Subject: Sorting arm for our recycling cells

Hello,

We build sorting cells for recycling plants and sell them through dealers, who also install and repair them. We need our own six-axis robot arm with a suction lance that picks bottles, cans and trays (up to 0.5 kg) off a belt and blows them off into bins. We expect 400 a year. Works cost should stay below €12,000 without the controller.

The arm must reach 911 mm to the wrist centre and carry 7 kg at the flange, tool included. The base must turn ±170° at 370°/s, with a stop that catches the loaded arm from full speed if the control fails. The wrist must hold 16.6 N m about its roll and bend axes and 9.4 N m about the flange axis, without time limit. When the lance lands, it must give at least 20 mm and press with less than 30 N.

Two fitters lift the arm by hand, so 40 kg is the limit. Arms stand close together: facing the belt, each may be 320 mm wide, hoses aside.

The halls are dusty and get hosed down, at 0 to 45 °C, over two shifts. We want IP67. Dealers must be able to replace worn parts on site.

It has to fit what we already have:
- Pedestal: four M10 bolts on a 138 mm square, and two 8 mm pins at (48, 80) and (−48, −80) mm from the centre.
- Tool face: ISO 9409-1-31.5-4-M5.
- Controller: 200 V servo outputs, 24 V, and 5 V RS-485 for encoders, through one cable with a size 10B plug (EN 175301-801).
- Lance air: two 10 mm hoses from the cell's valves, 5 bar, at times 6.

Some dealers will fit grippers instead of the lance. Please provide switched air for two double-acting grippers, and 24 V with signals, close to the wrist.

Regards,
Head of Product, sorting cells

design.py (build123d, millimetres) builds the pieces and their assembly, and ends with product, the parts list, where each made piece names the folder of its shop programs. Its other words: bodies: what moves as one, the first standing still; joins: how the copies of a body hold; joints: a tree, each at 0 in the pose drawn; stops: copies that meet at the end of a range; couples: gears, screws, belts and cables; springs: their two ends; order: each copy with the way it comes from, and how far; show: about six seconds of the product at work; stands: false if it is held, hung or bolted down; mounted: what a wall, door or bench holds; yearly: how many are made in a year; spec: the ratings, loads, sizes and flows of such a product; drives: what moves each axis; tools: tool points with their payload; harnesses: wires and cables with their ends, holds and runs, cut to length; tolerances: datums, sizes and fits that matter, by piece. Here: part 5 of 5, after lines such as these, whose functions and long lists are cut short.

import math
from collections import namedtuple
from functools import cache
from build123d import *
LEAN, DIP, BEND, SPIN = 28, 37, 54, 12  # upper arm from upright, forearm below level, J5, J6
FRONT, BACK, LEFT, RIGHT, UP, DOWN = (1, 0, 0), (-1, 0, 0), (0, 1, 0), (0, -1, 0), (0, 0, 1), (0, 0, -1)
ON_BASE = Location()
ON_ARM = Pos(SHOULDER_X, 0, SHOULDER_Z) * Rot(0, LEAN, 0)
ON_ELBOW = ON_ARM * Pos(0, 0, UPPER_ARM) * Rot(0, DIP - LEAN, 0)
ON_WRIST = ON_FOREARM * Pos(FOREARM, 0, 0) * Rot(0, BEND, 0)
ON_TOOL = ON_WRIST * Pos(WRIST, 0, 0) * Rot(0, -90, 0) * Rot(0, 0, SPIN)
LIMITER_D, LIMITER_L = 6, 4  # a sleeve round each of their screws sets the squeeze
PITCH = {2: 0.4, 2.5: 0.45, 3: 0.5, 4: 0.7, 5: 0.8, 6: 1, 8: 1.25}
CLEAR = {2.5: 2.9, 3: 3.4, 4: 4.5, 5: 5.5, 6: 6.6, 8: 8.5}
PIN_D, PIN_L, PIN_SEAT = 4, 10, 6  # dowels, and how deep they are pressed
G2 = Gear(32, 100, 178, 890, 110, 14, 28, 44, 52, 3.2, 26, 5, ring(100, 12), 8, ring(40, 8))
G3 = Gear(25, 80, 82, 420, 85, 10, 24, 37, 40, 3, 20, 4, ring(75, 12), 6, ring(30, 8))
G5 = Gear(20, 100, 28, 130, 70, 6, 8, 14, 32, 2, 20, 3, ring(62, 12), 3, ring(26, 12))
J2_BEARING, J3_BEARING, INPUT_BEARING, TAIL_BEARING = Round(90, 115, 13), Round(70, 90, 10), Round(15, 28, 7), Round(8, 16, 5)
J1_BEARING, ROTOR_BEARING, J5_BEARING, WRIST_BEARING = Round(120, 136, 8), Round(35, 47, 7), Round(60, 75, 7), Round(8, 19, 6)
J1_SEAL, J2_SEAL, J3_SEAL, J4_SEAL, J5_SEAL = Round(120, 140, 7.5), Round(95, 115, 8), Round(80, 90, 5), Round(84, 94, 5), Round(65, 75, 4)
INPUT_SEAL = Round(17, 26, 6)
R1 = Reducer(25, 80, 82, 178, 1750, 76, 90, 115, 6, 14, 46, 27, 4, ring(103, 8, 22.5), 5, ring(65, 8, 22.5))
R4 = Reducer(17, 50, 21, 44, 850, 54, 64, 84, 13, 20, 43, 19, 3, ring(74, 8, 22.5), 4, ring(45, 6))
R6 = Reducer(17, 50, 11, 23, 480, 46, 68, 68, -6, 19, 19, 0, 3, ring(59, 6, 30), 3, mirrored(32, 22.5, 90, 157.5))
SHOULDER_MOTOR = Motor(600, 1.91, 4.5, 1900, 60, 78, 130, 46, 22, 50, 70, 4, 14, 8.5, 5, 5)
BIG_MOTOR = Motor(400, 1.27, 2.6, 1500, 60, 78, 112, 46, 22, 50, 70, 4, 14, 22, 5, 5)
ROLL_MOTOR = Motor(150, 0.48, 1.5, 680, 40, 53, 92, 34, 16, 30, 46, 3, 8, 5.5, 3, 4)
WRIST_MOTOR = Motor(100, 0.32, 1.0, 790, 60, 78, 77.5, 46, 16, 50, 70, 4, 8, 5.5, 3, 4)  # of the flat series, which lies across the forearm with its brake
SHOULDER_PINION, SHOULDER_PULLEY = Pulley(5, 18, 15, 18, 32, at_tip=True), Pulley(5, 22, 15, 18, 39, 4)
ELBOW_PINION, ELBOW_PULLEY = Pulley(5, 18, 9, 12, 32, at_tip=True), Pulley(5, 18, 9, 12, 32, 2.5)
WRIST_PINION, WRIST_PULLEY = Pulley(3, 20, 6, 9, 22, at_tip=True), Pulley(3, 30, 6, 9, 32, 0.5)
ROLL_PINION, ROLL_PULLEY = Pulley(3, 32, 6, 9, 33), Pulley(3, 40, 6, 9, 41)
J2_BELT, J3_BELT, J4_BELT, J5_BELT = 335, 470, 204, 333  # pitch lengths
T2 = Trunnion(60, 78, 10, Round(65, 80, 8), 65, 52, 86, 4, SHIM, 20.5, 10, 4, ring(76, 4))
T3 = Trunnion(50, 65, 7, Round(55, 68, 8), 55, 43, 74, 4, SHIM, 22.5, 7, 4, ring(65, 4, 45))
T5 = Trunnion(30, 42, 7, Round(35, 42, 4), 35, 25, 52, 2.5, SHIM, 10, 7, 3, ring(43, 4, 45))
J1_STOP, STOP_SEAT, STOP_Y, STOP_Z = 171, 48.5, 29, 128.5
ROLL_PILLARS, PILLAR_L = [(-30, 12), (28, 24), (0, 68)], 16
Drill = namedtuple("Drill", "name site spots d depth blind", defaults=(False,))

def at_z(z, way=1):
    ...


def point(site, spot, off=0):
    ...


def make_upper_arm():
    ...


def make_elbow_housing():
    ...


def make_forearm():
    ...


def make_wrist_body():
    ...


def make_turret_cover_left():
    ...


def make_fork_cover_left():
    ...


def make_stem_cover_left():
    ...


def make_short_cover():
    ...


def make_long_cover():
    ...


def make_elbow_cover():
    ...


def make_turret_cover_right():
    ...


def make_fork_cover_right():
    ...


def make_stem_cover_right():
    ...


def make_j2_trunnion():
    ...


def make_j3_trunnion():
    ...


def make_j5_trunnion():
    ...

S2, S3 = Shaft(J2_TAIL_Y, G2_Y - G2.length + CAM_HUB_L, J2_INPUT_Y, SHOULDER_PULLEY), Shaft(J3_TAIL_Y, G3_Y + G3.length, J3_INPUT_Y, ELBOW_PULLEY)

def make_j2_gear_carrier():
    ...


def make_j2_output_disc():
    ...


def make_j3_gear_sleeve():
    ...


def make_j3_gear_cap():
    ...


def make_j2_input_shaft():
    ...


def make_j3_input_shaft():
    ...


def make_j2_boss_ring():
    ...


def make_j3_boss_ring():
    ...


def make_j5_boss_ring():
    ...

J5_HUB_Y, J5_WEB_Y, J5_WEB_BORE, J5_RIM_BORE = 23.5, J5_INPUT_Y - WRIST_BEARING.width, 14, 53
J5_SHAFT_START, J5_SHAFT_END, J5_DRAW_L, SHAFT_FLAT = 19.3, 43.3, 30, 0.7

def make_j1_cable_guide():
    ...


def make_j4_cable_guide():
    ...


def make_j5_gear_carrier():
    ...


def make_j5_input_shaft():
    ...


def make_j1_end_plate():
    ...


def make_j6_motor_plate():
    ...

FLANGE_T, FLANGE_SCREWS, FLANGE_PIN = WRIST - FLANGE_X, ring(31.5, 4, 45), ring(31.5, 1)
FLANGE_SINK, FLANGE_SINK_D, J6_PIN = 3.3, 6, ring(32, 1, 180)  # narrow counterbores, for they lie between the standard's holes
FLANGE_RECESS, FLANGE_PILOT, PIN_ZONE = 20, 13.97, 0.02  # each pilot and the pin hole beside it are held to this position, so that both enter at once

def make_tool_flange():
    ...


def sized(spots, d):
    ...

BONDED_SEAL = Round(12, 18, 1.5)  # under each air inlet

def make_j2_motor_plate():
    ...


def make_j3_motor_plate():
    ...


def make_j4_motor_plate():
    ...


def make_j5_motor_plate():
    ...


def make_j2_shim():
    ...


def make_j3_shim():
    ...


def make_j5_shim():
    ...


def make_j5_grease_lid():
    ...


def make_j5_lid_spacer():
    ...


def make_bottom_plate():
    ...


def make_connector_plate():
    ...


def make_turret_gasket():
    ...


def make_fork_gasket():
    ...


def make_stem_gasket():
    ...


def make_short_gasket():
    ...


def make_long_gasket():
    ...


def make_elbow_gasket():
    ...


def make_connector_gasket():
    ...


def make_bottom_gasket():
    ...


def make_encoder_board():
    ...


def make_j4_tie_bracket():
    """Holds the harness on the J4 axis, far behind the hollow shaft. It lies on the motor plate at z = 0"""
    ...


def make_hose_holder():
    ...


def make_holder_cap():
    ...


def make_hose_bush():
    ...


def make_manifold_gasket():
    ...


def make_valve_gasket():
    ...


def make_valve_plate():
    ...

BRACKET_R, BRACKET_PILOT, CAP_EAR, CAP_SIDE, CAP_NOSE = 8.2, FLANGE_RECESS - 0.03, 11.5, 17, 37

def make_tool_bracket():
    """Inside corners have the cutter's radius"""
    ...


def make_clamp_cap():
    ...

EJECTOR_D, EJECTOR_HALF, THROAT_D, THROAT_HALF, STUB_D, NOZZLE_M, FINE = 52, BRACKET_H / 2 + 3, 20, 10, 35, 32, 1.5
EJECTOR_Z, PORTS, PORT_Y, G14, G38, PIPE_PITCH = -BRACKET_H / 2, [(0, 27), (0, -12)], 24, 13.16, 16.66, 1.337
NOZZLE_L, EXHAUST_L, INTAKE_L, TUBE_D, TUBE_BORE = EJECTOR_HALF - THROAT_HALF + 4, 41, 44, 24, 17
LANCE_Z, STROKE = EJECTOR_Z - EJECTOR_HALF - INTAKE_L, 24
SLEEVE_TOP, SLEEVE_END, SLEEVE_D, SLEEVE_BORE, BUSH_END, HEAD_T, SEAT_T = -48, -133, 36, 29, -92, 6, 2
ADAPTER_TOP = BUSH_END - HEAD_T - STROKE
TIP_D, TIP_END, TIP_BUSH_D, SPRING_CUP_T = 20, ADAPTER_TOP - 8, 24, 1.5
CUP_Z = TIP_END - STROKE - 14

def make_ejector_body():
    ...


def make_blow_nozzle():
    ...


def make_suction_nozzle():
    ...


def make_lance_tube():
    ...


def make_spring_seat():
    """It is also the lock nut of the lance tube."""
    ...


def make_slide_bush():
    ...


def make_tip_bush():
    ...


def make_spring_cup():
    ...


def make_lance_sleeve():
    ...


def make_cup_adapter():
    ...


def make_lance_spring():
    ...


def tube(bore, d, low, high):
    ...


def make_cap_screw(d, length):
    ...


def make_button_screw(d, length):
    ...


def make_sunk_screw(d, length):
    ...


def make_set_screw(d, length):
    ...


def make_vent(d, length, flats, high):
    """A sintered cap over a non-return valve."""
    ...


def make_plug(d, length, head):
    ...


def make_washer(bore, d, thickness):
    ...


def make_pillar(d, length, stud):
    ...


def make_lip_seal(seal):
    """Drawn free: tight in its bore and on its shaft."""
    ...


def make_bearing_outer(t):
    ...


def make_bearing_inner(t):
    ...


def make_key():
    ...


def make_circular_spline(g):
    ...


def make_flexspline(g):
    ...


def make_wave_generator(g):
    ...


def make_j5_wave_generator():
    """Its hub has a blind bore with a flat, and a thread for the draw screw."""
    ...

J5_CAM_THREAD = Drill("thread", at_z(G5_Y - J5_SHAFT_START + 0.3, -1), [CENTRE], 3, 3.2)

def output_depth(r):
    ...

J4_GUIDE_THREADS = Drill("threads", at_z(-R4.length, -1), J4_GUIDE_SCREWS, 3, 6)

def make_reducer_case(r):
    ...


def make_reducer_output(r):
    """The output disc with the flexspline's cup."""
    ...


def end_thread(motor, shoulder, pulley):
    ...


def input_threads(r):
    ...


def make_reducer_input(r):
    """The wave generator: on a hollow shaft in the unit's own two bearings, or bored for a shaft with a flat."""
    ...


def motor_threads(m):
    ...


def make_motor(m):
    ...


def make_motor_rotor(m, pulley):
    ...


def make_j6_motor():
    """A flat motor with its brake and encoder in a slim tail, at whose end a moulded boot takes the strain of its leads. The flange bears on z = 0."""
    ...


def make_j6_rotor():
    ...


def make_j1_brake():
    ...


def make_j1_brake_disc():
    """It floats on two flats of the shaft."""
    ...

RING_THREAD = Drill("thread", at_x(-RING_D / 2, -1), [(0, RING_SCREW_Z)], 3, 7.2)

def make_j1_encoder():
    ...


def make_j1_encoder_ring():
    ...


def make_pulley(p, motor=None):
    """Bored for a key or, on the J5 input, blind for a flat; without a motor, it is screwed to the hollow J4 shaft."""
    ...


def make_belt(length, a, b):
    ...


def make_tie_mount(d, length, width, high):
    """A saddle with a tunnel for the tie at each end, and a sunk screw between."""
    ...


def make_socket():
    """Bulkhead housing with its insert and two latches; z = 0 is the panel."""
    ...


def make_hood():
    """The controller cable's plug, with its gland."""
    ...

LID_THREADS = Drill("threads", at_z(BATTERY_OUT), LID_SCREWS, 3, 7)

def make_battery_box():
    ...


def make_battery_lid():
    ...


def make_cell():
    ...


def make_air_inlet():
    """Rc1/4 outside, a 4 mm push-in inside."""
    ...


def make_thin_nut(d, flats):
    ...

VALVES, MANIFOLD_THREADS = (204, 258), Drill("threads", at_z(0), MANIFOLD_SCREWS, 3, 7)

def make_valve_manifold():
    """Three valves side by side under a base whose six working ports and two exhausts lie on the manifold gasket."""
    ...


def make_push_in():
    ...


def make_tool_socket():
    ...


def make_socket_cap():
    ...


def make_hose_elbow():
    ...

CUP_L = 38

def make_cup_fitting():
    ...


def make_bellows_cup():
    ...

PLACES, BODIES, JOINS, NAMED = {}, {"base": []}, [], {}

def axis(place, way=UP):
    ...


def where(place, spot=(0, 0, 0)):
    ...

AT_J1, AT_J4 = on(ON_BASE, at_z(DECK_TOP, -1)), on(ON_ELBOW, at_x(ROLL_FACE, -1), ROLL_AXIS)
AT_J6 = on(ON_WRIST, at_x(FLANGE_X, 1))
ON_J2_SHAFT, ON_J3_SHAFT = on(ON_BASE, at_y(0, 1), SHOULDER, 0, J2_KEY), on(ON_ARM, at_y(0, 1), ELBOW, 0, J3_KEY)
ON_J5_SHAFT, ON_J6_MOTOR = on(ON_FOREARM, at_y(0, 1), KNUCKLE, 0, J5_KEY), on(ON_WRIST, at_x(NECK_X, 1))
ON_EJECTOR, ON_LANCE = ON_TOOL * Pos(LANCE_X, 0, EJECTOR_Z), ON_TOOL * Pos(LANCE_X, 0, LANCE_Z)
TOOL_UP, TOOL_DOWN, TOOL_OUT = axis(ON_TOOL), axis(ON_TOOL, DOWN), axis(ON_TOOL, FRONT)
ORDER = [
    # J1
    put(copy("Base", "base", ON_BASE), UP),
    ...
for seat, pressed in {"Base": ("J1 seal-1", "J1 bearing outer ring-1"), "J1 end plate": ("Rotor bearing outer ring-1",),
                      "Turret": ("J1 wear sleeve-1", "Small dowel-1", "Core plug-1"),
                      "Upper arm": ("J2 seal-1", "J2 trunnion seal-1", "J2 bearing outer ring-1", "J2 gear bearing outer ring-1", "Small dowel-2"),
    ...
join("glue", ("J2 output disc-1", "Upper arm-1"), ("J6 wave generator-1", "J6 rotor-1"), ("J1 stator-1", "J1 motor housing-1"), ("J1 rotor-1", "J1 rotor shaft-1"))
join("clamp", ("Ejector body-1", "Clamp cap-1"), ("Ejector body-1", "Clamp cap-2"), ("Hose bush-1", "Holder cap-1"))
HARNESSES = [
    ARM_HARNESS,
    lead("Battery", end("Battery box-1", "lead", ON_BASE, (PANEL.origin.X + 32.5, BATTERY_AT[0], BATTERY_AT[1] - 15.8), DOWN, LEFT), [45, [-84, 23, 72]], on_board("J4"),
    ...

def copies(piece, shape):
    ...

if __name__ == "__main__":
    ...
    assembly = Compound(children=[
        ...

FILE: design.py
        *copies("Screw M3x25", make_cap_screw(3, 25)),  # Screw M3x25
        *copies("J1 end plate", make_j1_end_plate()),  # J1 end plate
        *copies("Rotor bearing outer ring", make_bearing_outer(ROTOR_BEARING)),  # Rotor bearing outer ring
        *copies("Rotor bearing inner ring", make_bearing_inner(ROTOR_BEARING)),  # Rotor bearing inner ring
        *copies("Screw M4x50", make_cap_screw(4, 50)),  # Screw M4x50
        *copies("Screw M3x10", make_cap_screw(3, 10)),  # Screw M3x10
        *copies("J1 brake", make_j1_brake()),  # J1 brake
        *copies("J1 brake disc", make_j1_brake_disc()),  # J1 brake disc
        *copies("J1 encoder", make_j1_encoder()),  # J1 encoder
        *copies("J1 encoder ring", make_j1_encoder_ring()),  # J1 encoder ring
        *copies("Set screw M3x6", make_set_screw(3, 6)),  # Set screw M3x6
        *copies("J1 cable guide", make_j1_cable_guide()),  # J1 cable guide
        *copies("Screw M3x30", make_cap_screw(3, 30)),  # Screw M3x30
        *copies("Small tie mount", make_tie_mount(3, 20, 9, 3.4)),  # Small tie mount
        *copies("Button screw M3x5", make_button_screw(3, 5)),  # Button screw M3x5
        *copies("Earth screw M4x5", make_cap_screw(4, 5)),  # Earth screw M4x5
        *copies("Upper arm", make_upper_arm()),  # Upper arm
        *copies("J2 output disc", make_j2_output_disc()),  # J2 output disc
        *copies("J2 circular spline", make_circular_spline(G2)),  # J2 circular spline
        *copies("Screw M5x22", make_cap_screw(5, 22)),  # Screw M5x22
        *copies("J2 gear bearing outer ring", make_bearing_outer(J2_BEARING)),  # J2 gear bearing outer ring
        *copies("J2 gear bearing inner ring", make_bearing_inner(J2_BEARING)),  # J2 gear bearing inner ring
        *copies("J2 seal", make_lip_seal(J2_SEAL)),  # J2 seal
        *copies("J2 bearing outer ring", make_bearing_outer(T2)),  # J2 bearing outer ring
        *copies("J2 bearing inner ring", make_bearing_inner(T2)),  # J2 bearing inner ring
        *copies("J2 gear carrier", make_j2_gear_carrier()),  # J2 gear carrier
        *copies("Input seal", make_lip_seal(INPUT_SEAL)),  # Input seal
        *copies("Input bearing outer ring", make_bearing_outer(INPUT_BEARING)),  # Input bearing outer ring
        *copies("Input bearing inner ring", make_bearing_inner(INPUT_BEARING)),  # Input bearing inner ring
        *copies("Large washer M4", make_washer(4.3, 12, 1)),  # Large washer M4
        *copies("Button screw M4x8", make_button_screw(4, 8)),  # Button screw M4x8
        *copies("Filler plug", make_plug(6, 6, 8.5)),  # Filler plug
        *copies("J2 flexspline", make_flexspline(G2)),  # J2 flexspline
        *copies("J2 boss ring", make_j2_boss_ring()),  # J2 boss ring
        *copies("Screw M8x20", make_cap_screw(8, 20)),  # Screw M8x20
        *copies("J2 input shaft", make_j2_input_shaft()),  # J2 input shaft
        *copies("Key", make_key()),  # Key
        *copies("J2 wave generator", make_wave_generator(G2)),  # J2 wave generator
        *copies("Tail bearing outer ring", make_bearing_outer(TAIL_BEARING)),  # Tail bearing outer ring
        *copies("Tail bearing inner ring", make_bearing_inner(TAIL_BEARING)),  # Tail bearing inner ring
        *copies("Screw M4x10", make_cap_screw(4, 10)),  # Screw M4x10
        *copies("J2 trunnion", make_j2_trunnion()),  # J2 trunnion
        *copies("J2 trunnion seal", make_lip_seal(T2.seal)),  # J2 trunnion seal
        *copies("J2 shim", make_j2_shim()),  # J2 shim
        *copies("Button screw M4x10", make_button_screw(4, 10)),  # Button screw M4x10
        *copies("Motor 600 W", make_motor(SHOULDER_MOTOR)),  # Motor 600 W
        *copies("Rotor 600 W", make_motor_rotor(SHOULDER_MOTOR, SHOULDER_PINION)),  # Rotor 600 W
        *copies("J2 motor plate", make_j2_motor_plate()),  # J2 motor plate
        *copies("Washer M4", make_washer(4.3, 9, 0.8)),  # Washer M4
        *copies("J2 pulley", make_pulley(SHOULDER_PULLEY, SHOULDER_MOTOR)),  # J2 pulley
        *copies("Large washer M5", make_washer(5.5, 18, 2)),  # Large washer M5
        *copies("Button screw M5x12", make_button_screw(5, 12)),  # Button screw M5x12
        *copies("J2 motor pulley", make_pulley(SHOULDER_PINION, SHOULDER_MOTOR)),  # J2 motor pulley
        *copies("J2 belt", make_belt(J2_BELT, SHOULDER_PULLEY, SHOULDER_PINION)),  # J2 belt
        *copies("Tie mount", make_tie_mount(4, 24, 14, 6)),  # Tie mount
        *copies("Elbow housing", make_elbow_housing()),  # Elbow housing
        *copies("J3 gear bearing outer ring", make_bearing_outer(J3_BEARING)),  # J3 gear bearing outer ring
        *copies("J3 gear bearing inner ring", make_bearing_inner(J3_BEARING)),  # J3 gear bearing inner ring
        *copies("J3 seal", make_lip_seal(J3_SEAL)),  # J3 seal
        *copies("J4 seal", make_lip_seal(J4_SEAL)),  # J4 seal
        *copies("J3 bearing outer ring", make_bearing_outer(T3)),  # J3 bearing outer ring
        *copies("J3 bearing inner ring", make_bearing_inner(T3)),  # J3 bearing inner ring
        *copies("Forearm", make_forearm()),  # Forearm
        *copies("J4 reducer case", make_reducer_case(R4)),  # J4 reducer case
        *copies("J4 reducer output", make_reducer_output(R4)),  # J4 reducer output
        *copies("J4 wave generator", make_reducer_input(R4)),  # J4 wave generator
        *copies("Screw M3x12", make_cap_screw(3, 12)),  # Screw M3x12
        *copies("Screw M4x14", make_cap_screw(4, 14)),  # Screw M4x14
        *copies("J4 pulley", make_pulley(ROLL_PULLEY)),  # J4 pulley
        *copies("Pillar M4", make_pillar(4, PILLAR_L, 7)),  # Pillar M4
        *copies("J3 gear sleeve", make_j3_gear_sleeve()),  # J3 gear sleeve
        *copies("J3 flexspline", make_flexspline(G3)),  # J3 flexspline
        *copies("J3 boss ring", make_j3_boss_ring()),  # J3 boss ring
        *copies("Screw M6x14", make_cap_screw(6, 14)),  # Screw M6x14
        *copies("J3 circular spline", make_circular_spline(G3)),  # J3 circular spline
        *copies("J3 gear cap", make_j3_gear_cap()),  # J3 gear cap
        *copies("J3 input shaft", make_j3_input_shaft()),  # J3 input shaft
        *copies("J3 wave generator", make_wave_generator(G3)),  # J3 wave generator
        *copies("Screw M4x20", make_cap_screw(4, 20)),  # Screw M4x20
        *copies("J3 trunnion", make_j3_trunnion()),  # J3 trunnion
        *copies("J3 trunnion seal", make_lip_seal(T3.seal)),  # J3 trunnion seal
        *copies("J3 shim", make_j3_shim()),  # J3 shim
        *copies("Motor 400 W", make_motor(BIG_MOTOR)),  # Motor 400 W
        *copies("Rotor 400 W", make_motor_rotor(BIG_MOTOR, ELBOW_PINION)),  # Rotor 400 W
        *copies("J3 motor plate", make_j3_motor_plate()),  # J3 motor plate
        *copies("J3 pulley", make_pulley(ELBOW_PULLEY, BIG_MOTOR)),  # J3 pulley
        *copies("J3 motor pulley", make_pulley(ELBOW_PINION, BIG_MOTOR)),  # J3 motor pulley
        *copies("J3 belt", make_belt(J3_BELT, ELBOW_PULLEY, ELBOW_PINION)),  # J3 belt
        *copies("Motor 150 W", make_motor(ROLL_MOTOR)),  # Motor 150 W
        *copies("Rotor 150 W", make_motor_rotor(ROLL_MOTOR, ROLL_PINION)),  # Rotor 150 W
        *copies("Motor 100 W", make_motor(WRIST_MOTOR)),  # Motor 100 W
        *copies("Rotor 100 W", make_motor_rotor(WRIST_MOTOR, WRIST_PINION)),  # Rotor 100 W
        *copies("J4 motor plate", make_j4_motor_plate()),  # J4 motor plate
        *copies("Button screw M3x8", make_button_screw(3, 8)),  # Button screw M3x8
        *copies("J4 motor pulley", make_pulley(ROLL_PINION, ROLL_MOTOR)),  # J4 motor pulley
        *copies("J4 belt", make_belt(J4_BELT, ROLL_PULLEY, ROLL_PINION)),  # J4 belt
        *copies("J4 cable guide", make_j4_cable_guide()),  # J4 cable guide
        *copies("J4 tie bracket", make_j4_tie_bracket()),  # J4 tie bracket
        *copies("Screw M3x6", make_cap_screw(3, 6)),  # Screw M3x6
        *copies("Screw M3x8", make_cap_screw(3, 8)),  # Screw M3x8
        *copies("Wrist body", make_wrist_body()),  # Wrist body
        *copies("J5 bearing outer ring", make_bearing_outer(T5)),  # J5 bearing outer ring
        *copies("J5 bearing inner ring", make_bearing_inner(T5)),  # J5 bearing inner ring
        *copies("J5 grease lid", make_j5_grease_lid()),  # J5 grease lid
        *copies("J5 lid spacer", make_j5_lid_spacer()),  # J5 lid spacer
        *copies("J5 circular spline", make_circular_spline(G5)),  # J5 circular spline
        *copies("J5 gear bearing outer ring", make_bearing_outer(J5_BEARING)),  # J5 gear bearing outer ring
        *copies("J5 gear bearing inner ring", make_bearing_inner(J5_BEARING)),  # J5 gear bearing inner ring
        *copies("J5 flexspline", make_flexspline(G5)),  # J5 flexspline
        *copies("J5 boss ring", make_j5_boss_ring()),  # J5 boss ring
        *copies("J5 wave generator", make_j5_wave_generator()),  # J5 wave generator
        *copies("J6 motor", make_j6_motor()),  # J6 motor
        *copies("J6 rotor", make_j6_rotor()),  # J6 rotor
        *copies("J6 motor plate", make_j6_motor_plate()),  # J6 motor plate
        *copies("J6 reducer case", make_reducer_case(R6)),  # J6 reducer case
        *copies("J6 reducer output", make_reducer_output(R6)),  # J6 reducer output
        *copies("J6 wave generator", make_reducer_input(R6)),  # J6 wave generator
        *copies("Tool flange", make_tool_flange()),  # Tool flange
        *copies("J5 trunnion", make_j5_trunnion()),  # J5 trunnion
        *copies("J5 trunnion seal", make_lip_seal(T5.seal)),  # J5 trunnion seal
        *copies("J5 seal", make_lip_seal(J5_SEAL)),  # J5 seal
        *copies("J5 shim", make_j5_shim()),  # J5 shim
        *copies("J5 gear carrier", make_j5_gear_carrier()),  # J5 gear carrier
        *copies("J5 input bearing outer ring", make_bearing_outer(WRIST_BEARING)),  # J5 input bearing outer ring
        *copies("J5 input bearing inner ring", make_bearing_inner(WRIST_BEARING)),  # J5 input bearing inner ring
        *copies("J5 input shaft", make_j5_input_shaft()),  # J5 input shaft
        *copies("Button screw M3x30", make_button_screw(3, J5_DRAW_L)),  # Button screw M3x30
        *copies("Sunk screw M3x8", make_sunk_screw(3, 8)),  # Sunk screw M3x8
        *copies("J5 motor plate", make_j5_motor_plate()),  # J5 motor plate
        *copies("J5 pulley", make_pulley(WRIST_PULLEY, WRIST_MOTOR)),  # J5 pulley
        *copies("J5 motor pulley", make_pulley(WRIST_PINION, WRIST_MOTOR)),  # J5 motor pulley
        *copies("J5 belt", make_belt(J5_BELT, WRIST_PULLEY, WRIST_PINION)),  # J5 belt
        *copies("Button screw M3x6", make_button_screw(3, 6)),  # Button screw M3x6
        *copies("Connector gasket", make_connector_gasket()),  # Connector gasket
        *copies("Connector plate", make_connector_plate()),  # Connector plate
        *copies("Air inlet", make_air_inlet()),  # Air inlet
        *copies("Bonded seal", make_washer(*BONDED_SEAL)),  # Bonded seal
        *copies("Air inlet nut", make_thin_nut(12, 14)),  # Air inlet nut
        *copies("Relief valve", make_vent(8, 4.5, 13, 12)),  # Relief valve
        *copies("Socket", make_socket()),  # Socket
        *copies("Screw M4x8", make_cap_screw(4, 8)),  # Screw M4x8
        *copies("Battery box", make_battery_box()),  # Battery box
        *copies("Pillar M3", make_pillar(3, 6, 3)),  # Pillar M3
        *copies("Encoder board", make_encoder_board()),  # Encoder board
        *copies("Cell", make_cell()),  # Cell
        *copies("Battery lid", make_battery_lid()),  # Battery lid
        *copies("Valve gasket", make_valve_gasket()),  # Valve gasket
        *copies("Valve plate", make_valve_plate()),  # Valve plate
        *copies("Tool socket", make_tool_socket()),  # Tool socket
        *copies("Tool socket nut", make_thin_nut(16, 19)),  # Tool socket nut
        *copies("Socket cap", make_socket_cap()),  # Socket cap
        *copies("Push-in fitting", make_push_in()),  # Push-in fitting
        *copies("Valve manifold", make_valve_manifold()),  # Valve manifold
        *copies("Manifold gasket", make_manifold_gasket()),  # Manifold gasket
        *copies("Exhaust silencer", make_vent(5, 4, 7, 4)),  # Exhaust silencer
        *copies("Button screw M3x12", make_button_screw(3, 12)),  # Button screw M3x12
        *copies("Port plug", make_plug(5, 3, 7.5)),  # Port plug
        *copies("Bottom gasket", make_bottom_gasket()),  # Bottom gasket
        *copies("Bottom plate", make_bottom_plate()),  # Bottom plate
        *copies("Turret gasket", make_turret_gasket()),  # Turret gasket
        *copies("Turret cover left", make_turret_cover_left()),  # Turret cover left
        *copies("Cover screw M4x25", make_cap_screw(4, 25)),  # Cover screw M4x25
        *copies("Turret cover right", make_turret_cover_right()),  # Turret cover right
        *copies("Stem gasket", make_stem_gasket()),  # Stem gasket
        *copies("Stem cover left", make_stem_cover_left()),  # Stem cover left
        *copies("Cover screw M4x10", make_cap_screw(4, 10)),  # Cover screw M4x10
        *copies("Stem cover right", make_stem_cover_right()),  # Stem cover right
        *copies("Fork gasket", make_fork_gasket()),  # Fork gasket
        *copies("Fork cover left", make_fork_cover_left()),  # Fork cover left
        *copies("Fork cover right", make_fork_cover_right()),  # Fork cover right
        *copies("Elbow gasket", make_elbow_gasket()),  # Elbow gasket
        *copies("Elbow cover", make_elbow_cover()),  # Elbow cover
        *copies("Cover screw M4x12", make_cap_screw(4, 12)),  # Cover screw M4x12
        *copies("Compression limiter", make_washer(CLEAR[4], LIMITER_D + 0.08, LIMITER_L)),  # Compression limiter
        *copies("Short gasket", make_short_gasket()),  # Short gasket
        *copies("Short cover", make_short_cover()),  # Short cover
        *copies("Cover screw M3x8", make_cap_screw(3, 8)),  # Cover screw M3x8
        *copies("Long gasket", make_long_gasket()),  # Long gasket
        *copies("Long cover", make_long_cover()),  # Long cover
        *copies("Tool bracket", make_tool_bracket()),  # Tool bracket
        *copies("Dowel", tube(0, 5, 0, 12)),  # Dowel
        *copies("Screw M5x25", make_cap_screw(5, 25)),  # Screw M5x25
        *copies("Ejector body", make_ejector_body()),  # Ejector body
        *copies("Blow nozzle", make_blow_nozzle()),  # Blow nozzle
        *copies("Suction nozzle", make_suction_nozzle()),  # Suction nozzle
        *copies("Hose elbow", make_hose_elbow()),  # Hose elbow
        *copies("Lance sleeve", make_lance_sleeve()),  # Lance sleeve
        *copies("Slide bush", make_slide_bush()),  # Slide bush
        *copies("Lance tube", make_lance_tube()),  # Lance tube
        *copies("Cup adapter", make_cup_adapter()),  # Cup adapter
        *copies("Tip bush", make_tip_bush()),  # Tip bush
        *copies("Cup fitting", make_cup_fitting()),  # Cup fitting
        *copies("Bellows cup", make_bellows_cup()),  # Bellows cup
        *copies("Lance spring", make_lance_spring()),  # Lance spring
        *copies("Spring cup", make_spring_cup()),  # Spring cup
        *copies("Spring seat", make_spring_seat()),  # Spring seat
        *copies("Clamp cap", make_clamp_cap()),  # Clamp cap
        *copies("Hose holder", make_hose_holder()),  # Hose holder
        *copies("Screw M5x16", make_cap_screw(5, 16)),  # Screw M5x16
        *copies("Hose bush", make_hose_bush()),  # Hose bush
        *copies("Holder cap", make_holder_cap()),  # Holder cap
        *copies("Controller plug", make_hood()),  # Controller plug
    ])

# ================================================================ product
YELLOW, CAST, BAR, SHEET = "#f2cf0a paint", "aluminium A356", "aluminium 6061-T6", "aluminium 5052-H32"


def made(material, finish, *names):
    return {name: {"folder": name.lower().replace(" ", "_"), "material": material, "finish": finish} for name in names}

def thread(male, d, pitch, z0, z1):
    return {"male": male, "d": d, "pitch": pitch, "from": [0, 0, z0], "to": [0, 0, z1]}


def threads(holes):
    return [{"male": False, "d": holes.d, "pitch": PITCH[holes.d], "from": list(point(holes.site, s)), "to": list(point(holes.site, s, -holes.depth))}
            for s in holes.spots]


def unit(name, material, finish, grams, tapped=(), **more):
    return {"bought": name, "material": material, "finish": finish, "grams": round(grams, 1), **({"threads": list(tapped)} if tapped else {}), **more}


PIECES = {
    **made(CAST, "#3a3d42 paint", "Base"),
    **made(CAST, YELLOW, "Turret", "Upper arm", "Elbow housing", "Forearm", "Wrist body", "Turret cover left", "Turret cover right", "Stem cover left",
           "Stem cover right",
           "Fork cover left", "Fork cover right", "Elbow cover", "Short cover", "Long cover"),
    **made(BAR, "aluminium", "J1 motor housing", "J1 end plate", "J1 cable guide", "J2 output disc", "J3 gear cap", "J4 cable guide", "Clamp cap",
           "Lance sleeve", "Cup adapter"),
    **made(BAR, "#55534c anodised aluminium", "J2 trunnion", "J3 trunnion", "J5 trunnion", "J2 gear carrier", "J3 gear sleeve", "Spring cup"),
    **made("aluminium 7075-T6", "#55534c anodised aluminium", "J5 gear carrier"),  # its threads are short
    **made(BAR, YELLOW, "J6 motor plate", "Valve plate"),
    **made(BAR, "#b9c6e4 anodised aluminium", "Tool bracket"),
    **made(BAR, "#151518 anodised aluminium", "Ejector body", "Blow nozzle", "Suction nozzle"),
    **made(SHEET, "#3a3d42 paint", "Connector plate", "Bottom plate"),
    **made("mild steel S235", "zinc steel", "J2 motor plate", "J3 motor plate", "J4 motor plate", "J5 motor plate"),
    **made("steel C45", "blackened steel", "J1 rotor shaft", "J2 input shaft", "J3 input shaft", "J5 input shaft", "J2 boss ring", "J3 boss ring", "J5 boss ring"),
    **made("stainless steel 303", "stainless steel", "Tool flange", "Lance tube"),
    **made("stainless steel 304", "stainless steel", "Lance spring", "Stop finger", "J2 shim", "J3 shim", "J5 shim", "J5 grease lid", "J5 lid spacer"),
    **made("brass C360", "brass", "Spring seat"),
    **made("acetal (POM)", "grey plastic", "Slide bush", "Tip bush", "Hose bush"),
    **made("PA12", "white plastic", "J4 tie bracket"),
    **made(BAR, "#3a44a8 anodised aluminium", "Hose holder"),
    **made("PETG", "#3a44a8 plastic", "Holder cap"),
    **made("rubber NBR", "black rubber", "Stem gasket", "Short gasket", "Long gasket", "Connector gasket", "Bottom gasket", "Valve gasket", "Manifold gasket"),
    **made("foam", "black rubber", "Turret gasket", "Fork gasket", "Elbow gasket"),  # closed-cell nitrile sponge
    **made("FR4", "green", "Encoder board"),
    "J1 stator": unit(name := "frameless servo motor 85 x 13, bore 51, 1.4 N m, 200 V winding, 3 A", "laminated silicon steel", "copper", 334),
    "J1 rotor": unit(name, "steel with neodymium magnets", "nickel", 120),
    "J1 brake": unit(name := "spring-applied brake, slim, 1.5 N m, 24 V 10 W, bore 32 with two flats", "steel", "blackened steel", 300),
    "J1 brake disc": unit(name, "steel", "steel", 40),
    "J1 encoder": unit(name := "hollow absolute encoder kit, bore 30, 20 bit, battery-backed, 5 V, RS-485", "aluminium", "#151518 anodised aluminium", 45),
    "J1 encoder ring": unit(name, "steel", "steel", 30, threads(RING_THREAD)),
    "J1 wear sleeve": unit("shaft wear sleeve 120 x 8, 0.28 wall, hard stainless steel, ground free of lead", "stainless steel", "stainless steel", 7),
    "J6 motor": unit(name := "flat AC servo motor 52, 200 V 100 W, 0.3 N m, 8500 rpm at most, with 24 V brake and absolute encoder with 120 ohm terminator",
                     "steel", "black paint", 330),
    "J6 rotor": unit(name, "steel", "steel", 60),
    "J4 pulley": unit("timing pulley HTD 3M, 40 teeth, 6 mm belt, one flange, bore 19, four screw holes", "aluminium 6061", "aluminium", 18),
    "Key": unit("parallel key DIN 6885 A 5 x 5 x 10", "steel", "steel", 1.8),
    "Core plug": unit("cup core plug 20 x 4", "steel", YELLOW, 3.8),
    "Compression limiter": unit("split compression limiter M4, 6 x 4", "steel", "zinc steel", 0.4),
    "Bonded seal": unit("bonded seal M12, self-centring, 18 x 1.5, nitrile", "steel", "zinc steel", 1.1),
    "Large washer M4": unit("large washer ISO7093 M4, 12 x 1", "steel", "zinc steel", 0.8),
    "Large washer M5": unit("extra large washer ISO7094 M5, 18 x 2", "steel", "zinc steel", 3.6),
    "Washer M4": {"bought": "ISO7089 M4"},
    "Dowel": {"bought": "ISO2338 5x12"},
    "Small dowel": {"bought": f"ISO2338 {PIN_D}x{PIN_L}"},
    "Cell": {"bought": "CELL AA"},
    "Pillar M3": unit("male-female hexagon standoff M3 x 6 + 3", "brass", "nickel", 1.2, [thread(True, 3, 0.5, 0, -3), thread(False, 3, 0.5, 6, 1)]),
    "Pillar M4": unit("male-female hexagon standoff M4 x 16 + 7", "steel", "zinc steel", 5, [thread(True, 4, 0.7, 0, -7), thread(False, 4, 0.7, PILLAR_L, PILLAR_L - 9)]),
    "Tie mount": unit("cable tie mount, screwed, M4", "PA6", "white plastic", 1.8),
    "Small tie mount": unit("cable tie mount, screwed, M3", "PA6", "white plastic", 0.5),
    "Filler plug": unit("sealing screw plug M6", "steel", "blackened steel", 2, [thread(True, 6, 1, 0, -6)]),
    "Port plug": unit("sealing screw plug M5", "brass", "nickel", 1, [thread(True, 5, 0.8, 0, -3)]),
    "Exhaust silencer": unit("pneumatic exhaust silencer M5 with non-return flap", "brass", "nickel", 1.2, [thread(True, 5, 0.8, 0, -4)]),
    "Relief valve": unit("enclosure relief valve M8, opens at 0.15 bar, IP67, with O-ring", "brass", "nickel", 10, [thread(True, 8, 1.25, 0, -4.5)]),
    "Valve manifold": unit("manifold with three 5/2 double solenoid valves, 10 mm, 24 V 0.35 W, with suppressor diodes", "aluminium", "grey plastic", 130,
                           threads(MANIFOLD_THREADS)),
    "Push-in fitting": unit("push-in elbow M5, 4 mm tube, swivelling, with sealing ring", "brass", "nickel", 5, [thread(True, 5, 0.8, 0, -3)]),
    "Tool socket": unit(name := "circular panel connector, 12 pins, 30 V 1.5 A, IP67, with O-ring and nut", "brass", "nickel", 22, [thread(True, 16, 1.5, 0, -12)]),
    "Tool socket nut": unit(name, "brass", "nickel", 3, [thread(False, 16, 1.5, 0, 3)]),
    "Socket cap": unit("push-on protective cap 15 with pull tab", "LDPE", "#d8d4cc plastic", 3),
    "Air inlet": unit(name := "bulkhead air fitting Rc1/4 to 4 mm tube, with nut", "brass", "nickel", 27, [thread(True, 12, 1, 0, -10)]),
    "Air inlet nut": unit(name, "brass", "nickel", 1.5, [thread(False, 12, 1, 0, 3)]),
    "Socket": unit(name := "heavy-duty connector 10B with three-slot frame and leading earth: double module of 36 crimp contacts 400 V 10 A, "
                           "module of 36 contacts 32 V 4 A; IP67 bulkhead housing with flange gasket and latches, and hood", "aluminium", "#8b8f92 paint", 190),
    "Controller plug": unit(name, "aluminium", "#8b8f92 paint", 230),
    "Battery box": unit(name := "sealed panel battery holder 4 x AA, 6 V, with leads, lid and their gaskets", "ABS", "black plastic", 30, threads(LID_THREADS)),
    "Battery lid": unit(name, "ABS", "black plastic", 6),
    "Hose elbow": unit("push-in elbow G1/4, 10 mm tube, swivelling", "brass", "black plastic", 24, [thread(True, G14, PIPE_PITCH, 0, -7)]),
    "Cup fitting": unit(name := "bellows suction cup 50 mm, 1.5 folds, G3/8 male, 66 N", "aluminium", "aluminium", 9, [thread(True, G38, PIPE_PITCH, 0, 9)]),
    "Bellows cup": unit(name, "rubber NBR", "black rubber", 12),
}
for name in PLACES:
    if "crew M" in name:
        standard = {"Button": "ISO7380", "Sunk": "ISO10642", "Set": "ISO4026"}.get(name.split()[0], "ISO4762")
        PIECES[name] = {"bought": f"{standard} {name.split()[-1]}", **({"finish": YELLOW} if name.startswith("Cover") else {})}
for k, g in ((2, G2), (3, G3), (5, G5)):
    name = f"strain wave reducer, {'flat' if g is G5 else 'high-torque'} cup component set {g.size}, {g.ratio} to 1, {g.rated} N m"
    name += ", hub and counterbores to order" * (g is G5)
    PIECES[f"J{k} circular spline"] = unit(name, "cast iron", "grey steel", 0.5 * g.grams)
    PIECES[f"J{k} flexspline"] = unit(name, "alloy steel", "bright steel", 0.15 * g.grams)
    PIECES[f"J{k} wave generator"] = unit(name, "bearing steel", "bright steel", 0.35 * g.grams, threads(J5_CAM_THREAD) * (g is G5))
for piece, p, m, grams in (("J2 pulley", SHOULDER_PULLEY, SHOULDER_MOTOR, 33), ("J2 motor pulley", SHOULDER_PINION, SHOULDER_MOTOR, 18),
                           ("J3 pulley", ELBOW_PULLEY, BIG_MOTOR, 14),
                           ("J3 motor pulley", ELBOW_PINION, BIG_MOTOR, 13), ("J4 motor pulley", ROLL_PINION, ROLL_MOTOR, 14.5),
                           ("J5 pulley", WRIST_PULLEY, WRIST_MOTOR, 11),
                           ("J5 motor pulley", WRIST_PINION, WRIST_MOTOR, 4.5)):
    bore = f"bore {WRIST_BEARING.d} with a flat" if p is WRIST_PULLEY else f"bore {m.shaft_d}, keyway"
    PIECES[piece] = unit(f"timing pulley HTD {p.pitch}M, {p.teeth} teeth, {p.belt} mm belt, one flange, {bore}" + ", with hub" * bool(p.hub), "aluminium 6061",
                         "aluminium", grams)
for k, r in ((1, R1), (4, R4), (6, R6)):
    name = f"strain wave reducer, {'hollow' if r.bore else 'closed'} unit {r.size} with crossed roller bearing, {r.ratio} to 1, {r.rated} N m"
    name += ", sealed, filled with oil" if r is R6 else ", sealed, greased for life"
    case, output, cam = (share * r.grams for share in (0.62, 0.25, 0.13))
    PIECES[f"J{k} reducer case"] = unit(name, "alloy steel", "#202124 paint" if r is R6 else "grey steel", case, threads(J4_GUIDE_THREADS) * (r is R4))
    PIECES[f"J{k} reducer output"] = unit(name, "bearing steel", "bright steel", output,
                                          threads(Drill("threads", at_z(0), r.out_holes, r.out_m, output_depth(r))))
    PIECES[f"J{k} wave generator"] = unit(name, "alloy steel", "bright steel", cam, threads(input_threads(r)) if r.bore else ())
for m, p in ((SHOULDER_MOTOR, SHOULDER_PINION), (BIG_MOTOR, ELBOW_PINION), (ROLL_MOTOR, ROLL_PINION), (WRIST_MOTOR, WRIST_PINION)):
    name = "flat " * (m is WRIST_MOTOR) + f"AC servo motor, frame {m.frame}, 200 V {m.watts} W, {m.torque} N m, 7000 rpm at most, keyed shaft to order, with 24 V brake and absolute encoder"
    PIECES[f"Motor {m.watts} W"] = unit(name, "aluminium", "black paint", 0.8 * m.grams, threads(motor_threads(m)))
    PIECES[f"Rotor {m.watts} W"] = unit(name, "steel", "steel", 0.2 * m.grams, threads(end_thread(m, m.shoulder, p)))
for piece, t, grams in (("J2", T2, 104), ("J3", T3, 51), ("J5", T5, 25), ("J2 gear", J2_BEARING, 280), ("J3 gear", J3_BEARING, 134), ("Input", INPUT_BEARING, 16),
                        ("Tail", TAIL_BEARING, 4), ("J1", J1_BEARING, 160), ("Rotor", ROTOR_BEARING, 29), ("J5 gear", J5_BEARING, 60), ("J5 input", WRIST_BEARING, 7)):
    for side in ("outer", "inner"):
        PIECES[f"{piece} bearing {side} ring"] = unit(f"thin section ball bearing {t.d} x {t.outer_d} x {t.width}, 2RS, C3", "bearing steel", "ground steel", grams / 2)
for piece, seal, grams in (("J1", J1_SEAL, 34), ("J2", J2_SEAL, 28), ("J3", J3_SEAL, 10), ("J4", J4_SEAL, 10), ("J5", J5_SEAL, 9),
                           ("Input", INPUT_SEAL, 3), ("J2 trunnion", T2.seal, 16), ("J3 trunnion", T3.seal, 12), ("J5 trunnion", T5.seal, 4)):
    rubber = "FKM" if seal is INPUT_SEAL else "NBR"
    PIECES[f"{piece} seal"] = unit(f"rotary shaft seal {seal.d} x {seal.outer_d} x {seal.width}, {rubber}", f"rubber {rubber}", "black rubber", grams)
for k, length, p in ((2, J2_BELT, SHOULDER_PULLEY), (3, J3_BELT, ELBOW_PULLEY), (4, J4_BELT, ROLL_PULLEY), (5, J5_BELT, WRIST_PULLEY)):
    PIECES[f"J{k} belt"] = unit(f"timing belt HTD {p.pitch}M, {p.belt} wide, endless, {length} long", "rubber", "black rubber", length * p.belt * p.pitch / 1300,
                                flexible=True)
for name, planned in {"Ejector body": [thread(False, NOZZLE_M, FINE, side * EJECTOR_HALF, side * (EJECTOR_HALF - 15)) for side in (1, -1)],
                      "Blow nozzle": [thread(True, NOZZLE_M, FINE, 3, 13)],
                      "Suction nozzle": [thread(True, NOZZLE_M, FINE, 3, 13), thread(False, TUBE_D, FINE, -INTAKE_L, 16 - INTAKE_L)],
                      "Lance tube": [thread(True, TUBE_D, FINE, 13, -12)],
                      "Spring seat": [thread(False, TUBE_D, FINE, 0, -9)],
                      "Lance sleeve": [thread(False, NOZZLE_M, FINE, SLEEVE_END, SLEEVE_END + 14)],
                      "Cup adapter": [thread(True, NOZZLE_M, FINE, ADAPTER_TOP, SLEEVE_END + 3), thread(False, G38, PIPE_PITCH, CUP_Z, CUP_Z + 12)]}.items():
    PIECES[name]["threads"] = planned


def hinge(name, on_body, moves, place, way, limits=None, pose=0):
    return {"name": name, "type": "hinge", "on": on_body, "moves": moves, "at": where(place), "axis": axis(place, way),
            **({"range": [a - pose for a in limits]} if limits else {})}


def geared(joint, ratio, output, shaft="input"):
    return {"follows": f"{joint} {shaft}", "drive": joint, "ratio": ratio, "between": [f"{joint} wave generator-1", f"{joint} {output}-1"], "unit": True}


def belted(joint):
    return {"follows": f"{joint} rotor", "drive": f"{joint} input", "between": [f"{joint} motor pulley-1", f"{joint} pulley-1"], "belt": f"{joint} belt-1"}


def located(*pilots, pins):
    """Close positions for pilots (radius, z, fit) and pin holes; the datums are the face at z = 0, the first pilot and the first pin hole."""
    features = [{"at": at, "size": size, "position": PIN_ZONE} for at, size in (*(([0, r, z], size) for r, z, size in pilots), *((list(pin), "H7") for pin in pins))]
    return {"general": "ISO 2768-mK", "datums": [[0, FLANGE_RECESS / 2 + 1.5, 0], features[0]["at"], list(pins[0])], "features": features}


def reach_to(swing, lean, dip, roll=0, spin=0, cup=0):
    return {"J1": swing, "J2": lean - LEAN, "J3": dip - lean - (DIP - LEAN), "J4": roll, "J5": DIP - dip, "J6": spin, "cup": cup}


product = {
    "name": "Six-axis sorting arm with suction lance",
    "yearly": 400,
    "pieces": PIECES,
    "bodies": BODIES,
    "joins": JOINS,
    "joints": [
        hinge("J1", "base", "turret", ON_BASE, UP, (-170, 170)),
        hinge("J2", "turret", "upper arm", ON_ARM, LEFT, (-100, 145), LEAN),
        # The range is the arm's own travel. The hose holder meets the fork at -188, so the controller is delivered with these soft limits for J3.
        {**hinge("J3", "upper arm", "elbow", ON_ELBOW, LEFT, (-210, 70), DIP - LEAN), "soft_limits": [a - (DIP - LEAN) for a in (-185, 70)]},
        hinge("J4", "elbow", "forearm", AT_J4, DOWN, (-190, 190)),
        hinge("J5", "forearm", "wrist", ON_WRIST, LEFT, (-125, 125), BEND),
        hinge("J6", "wrist", "flange", ON_TOOL, UP, (-360, 360), SPIN),
        {"name": "cup", "type": "slide", "on": "flange", "moves": "cup", "at": where(ON_LANCE, (0, 0, SLEEVE_TOP)), "axis": TOOL_UP, "range": [0, STROKE]},
        hinge("J1 rotor", "base", "J1 rotor", AT_J1, DOWN),
        hinge("J2 input", "turret", "J2 input", ON_J2_SHAFT * Pos(0, 0, S2.bearing), UP),
        hinge("J2 rotor", "turret", "J2 rotor", NAMED["J2 place"], UP),
        hinge("J3 input", "upper arm", "J3 input", ON_J3_SHAFT * Pos(0, 0, S3.bearing), UP),
        hinge("J3 rotor", "upper arm", "J3 rotor", NAMED["J3 place"], UP),
        hinge("J4 input", "elbow", "J4 input", AT_J4, DOWN),
        hinge("J4 rotor", "elbow", "J4 rotor", NAMED["J4 place"], UP),
        hinge("J5 input", "forearm", "J5 input", ON_J5_SHAFT * Pos(0, 0, J5_WEB_Y), UP),
        hinge("J5 rotor", "forearm", "J5 rotor", NAMED["J5 place"], UP),
        hinge("J6 rotor", "wrist", "J6 rotor", AT_J6, DOWN),
    ],
    # Where the flexspline is held and the case turns, the ratio is one more and the sense is kept.
    "couples": [
        geared("J1", R1.ratio + 1, "reducer case", "rotor"), geared("J2", G2.ratio + 1, "circular spline"), geared("J3", -G3.ratio, "flexspline"),
        geared("J4", R4.ratio + 1, "reducer case"), geared("J5", G5.ratio + 1, "circular spline"), geared("J6", -R6.ratio, "reducer output", "rotor"),
        belted("J2"), belted("J3"), belted("J4"), belted("J5"),
    ],
    "drives": [
        {"joint": "J1", "by": ["J1 stator-1", "J1 rotor-1"], "rated": 78, "peak": R1.peak, "speed": 370, "brake": True},
        {"joint": "J2", "by": NAMED["J2"], "rated": 175, "peak": 245, "speed": 310, "brake": True},  # in oil, for 5220 rpm; the amplifier limits the peak
        {"joint": "J3", "by": NAMED["J3"], "rated": 76, "peak": 140, "speed": 410, "brake": True},  # the belt limits the peak
        {"joint": "J4", "by": NAMED["J4"], "rated": R4.rated, "peak": R4.peak, "speed": 550, "brake": True},
        {"joint": "J5", "by": NAMED["J5"], "rated": G5.rated, "peak": 39, "speed": 275, "brake": True},  # the amplifier limits the peak
        {"joint": "J6", "by": ["J6 motor-1", "J6 rotor-1"], "rated": 10.5, "peak": R6.peak, "speed": 1000, "brake": True},
    ],
    "tools": [{"on": "Tool flange-1", "at": where(ON_TOOL), "payload_kg": 7}],
    "stops": [*({"joint": "J1", "at": side * J1_STOP, "between": ["Stop finger-1", "Base-1"]} for side in (-1, 1)),
              {"joint": "cup", "at": 0, "between": ["Slide bush-1", "Lance tube-1"]}, {"joint": "cup", "at": STROKE, "between": ["Cup adapter-1", "Lance tube-1"]}],
    "springs": [{"copy": "Lance spring-1", "from": ["flange", where(ON_LANCE, (0, 0, -SEAT_T - SPRING_CUP_T))], "to": ["cup", where(ON_LANCE, (0, 0, SLEEVE_TOP))]}],
    "tolerances": {
        "Tool flange": located((FLANGE_RECESS / 2, 2, "H7"), (FLANGE_PILOT / 2, FLANGE_T + 1, "h6"), pins=sized(FLANGE_PIN + J6_PIN, FLANGE_T / 2)),
        "Tool bracket": located((BRACKET_PILOT / 2, 1.5, "h8"), pins=sized(FLANGE_PIN, -3)),
    },
    "harnesses": HARNESSES,
    "order": ORDER,
    "show": [
        {"move": reach_to(25, 40, 24, spin=-25), "seconds": 0.9},
        {"move": reach_to(25, 46, 28, spin=-25, cup=16), "seconds": 0.6},
        {"move": reach_to(20, 15, 18), "seconds": 0.9},
        {"move": reach_to(-75, 25, 15, roll=-35, spin=50), "seconds": 1.5},
        {"move": reach_to(-40, 5, 25, spin=20), "seconds": 1},
        {"move": reach_to(0, LEAN, DIP), "seconds": 1.1},
    ],
    "stands": False,
    "mounted": ["Base-1"],
    "spec": {"grams": 29700, "volts": 200, "watts": 500, "ip": 67,
             "mates": [["Tool flange-1", "PCD 31.5"]],
             "loads": [{"in": "Ejector body-1", "bar": 6}, {"in": "Base-1", "bar": 0.15}],  # the arm is leak-tested at 0.1 bar; its relief valve opens at 0.15
             "flows": [{"of": "air", "bar": 0.1, "in": where(ON_LANCE, (0, 0, CUP_Z - CUP_L + 4)), "out": where(ON_EJECTOR, (0, 0, EJECTOR_HALF + EXHAUST_L - 2)),
                        "bore": 12}]},
}
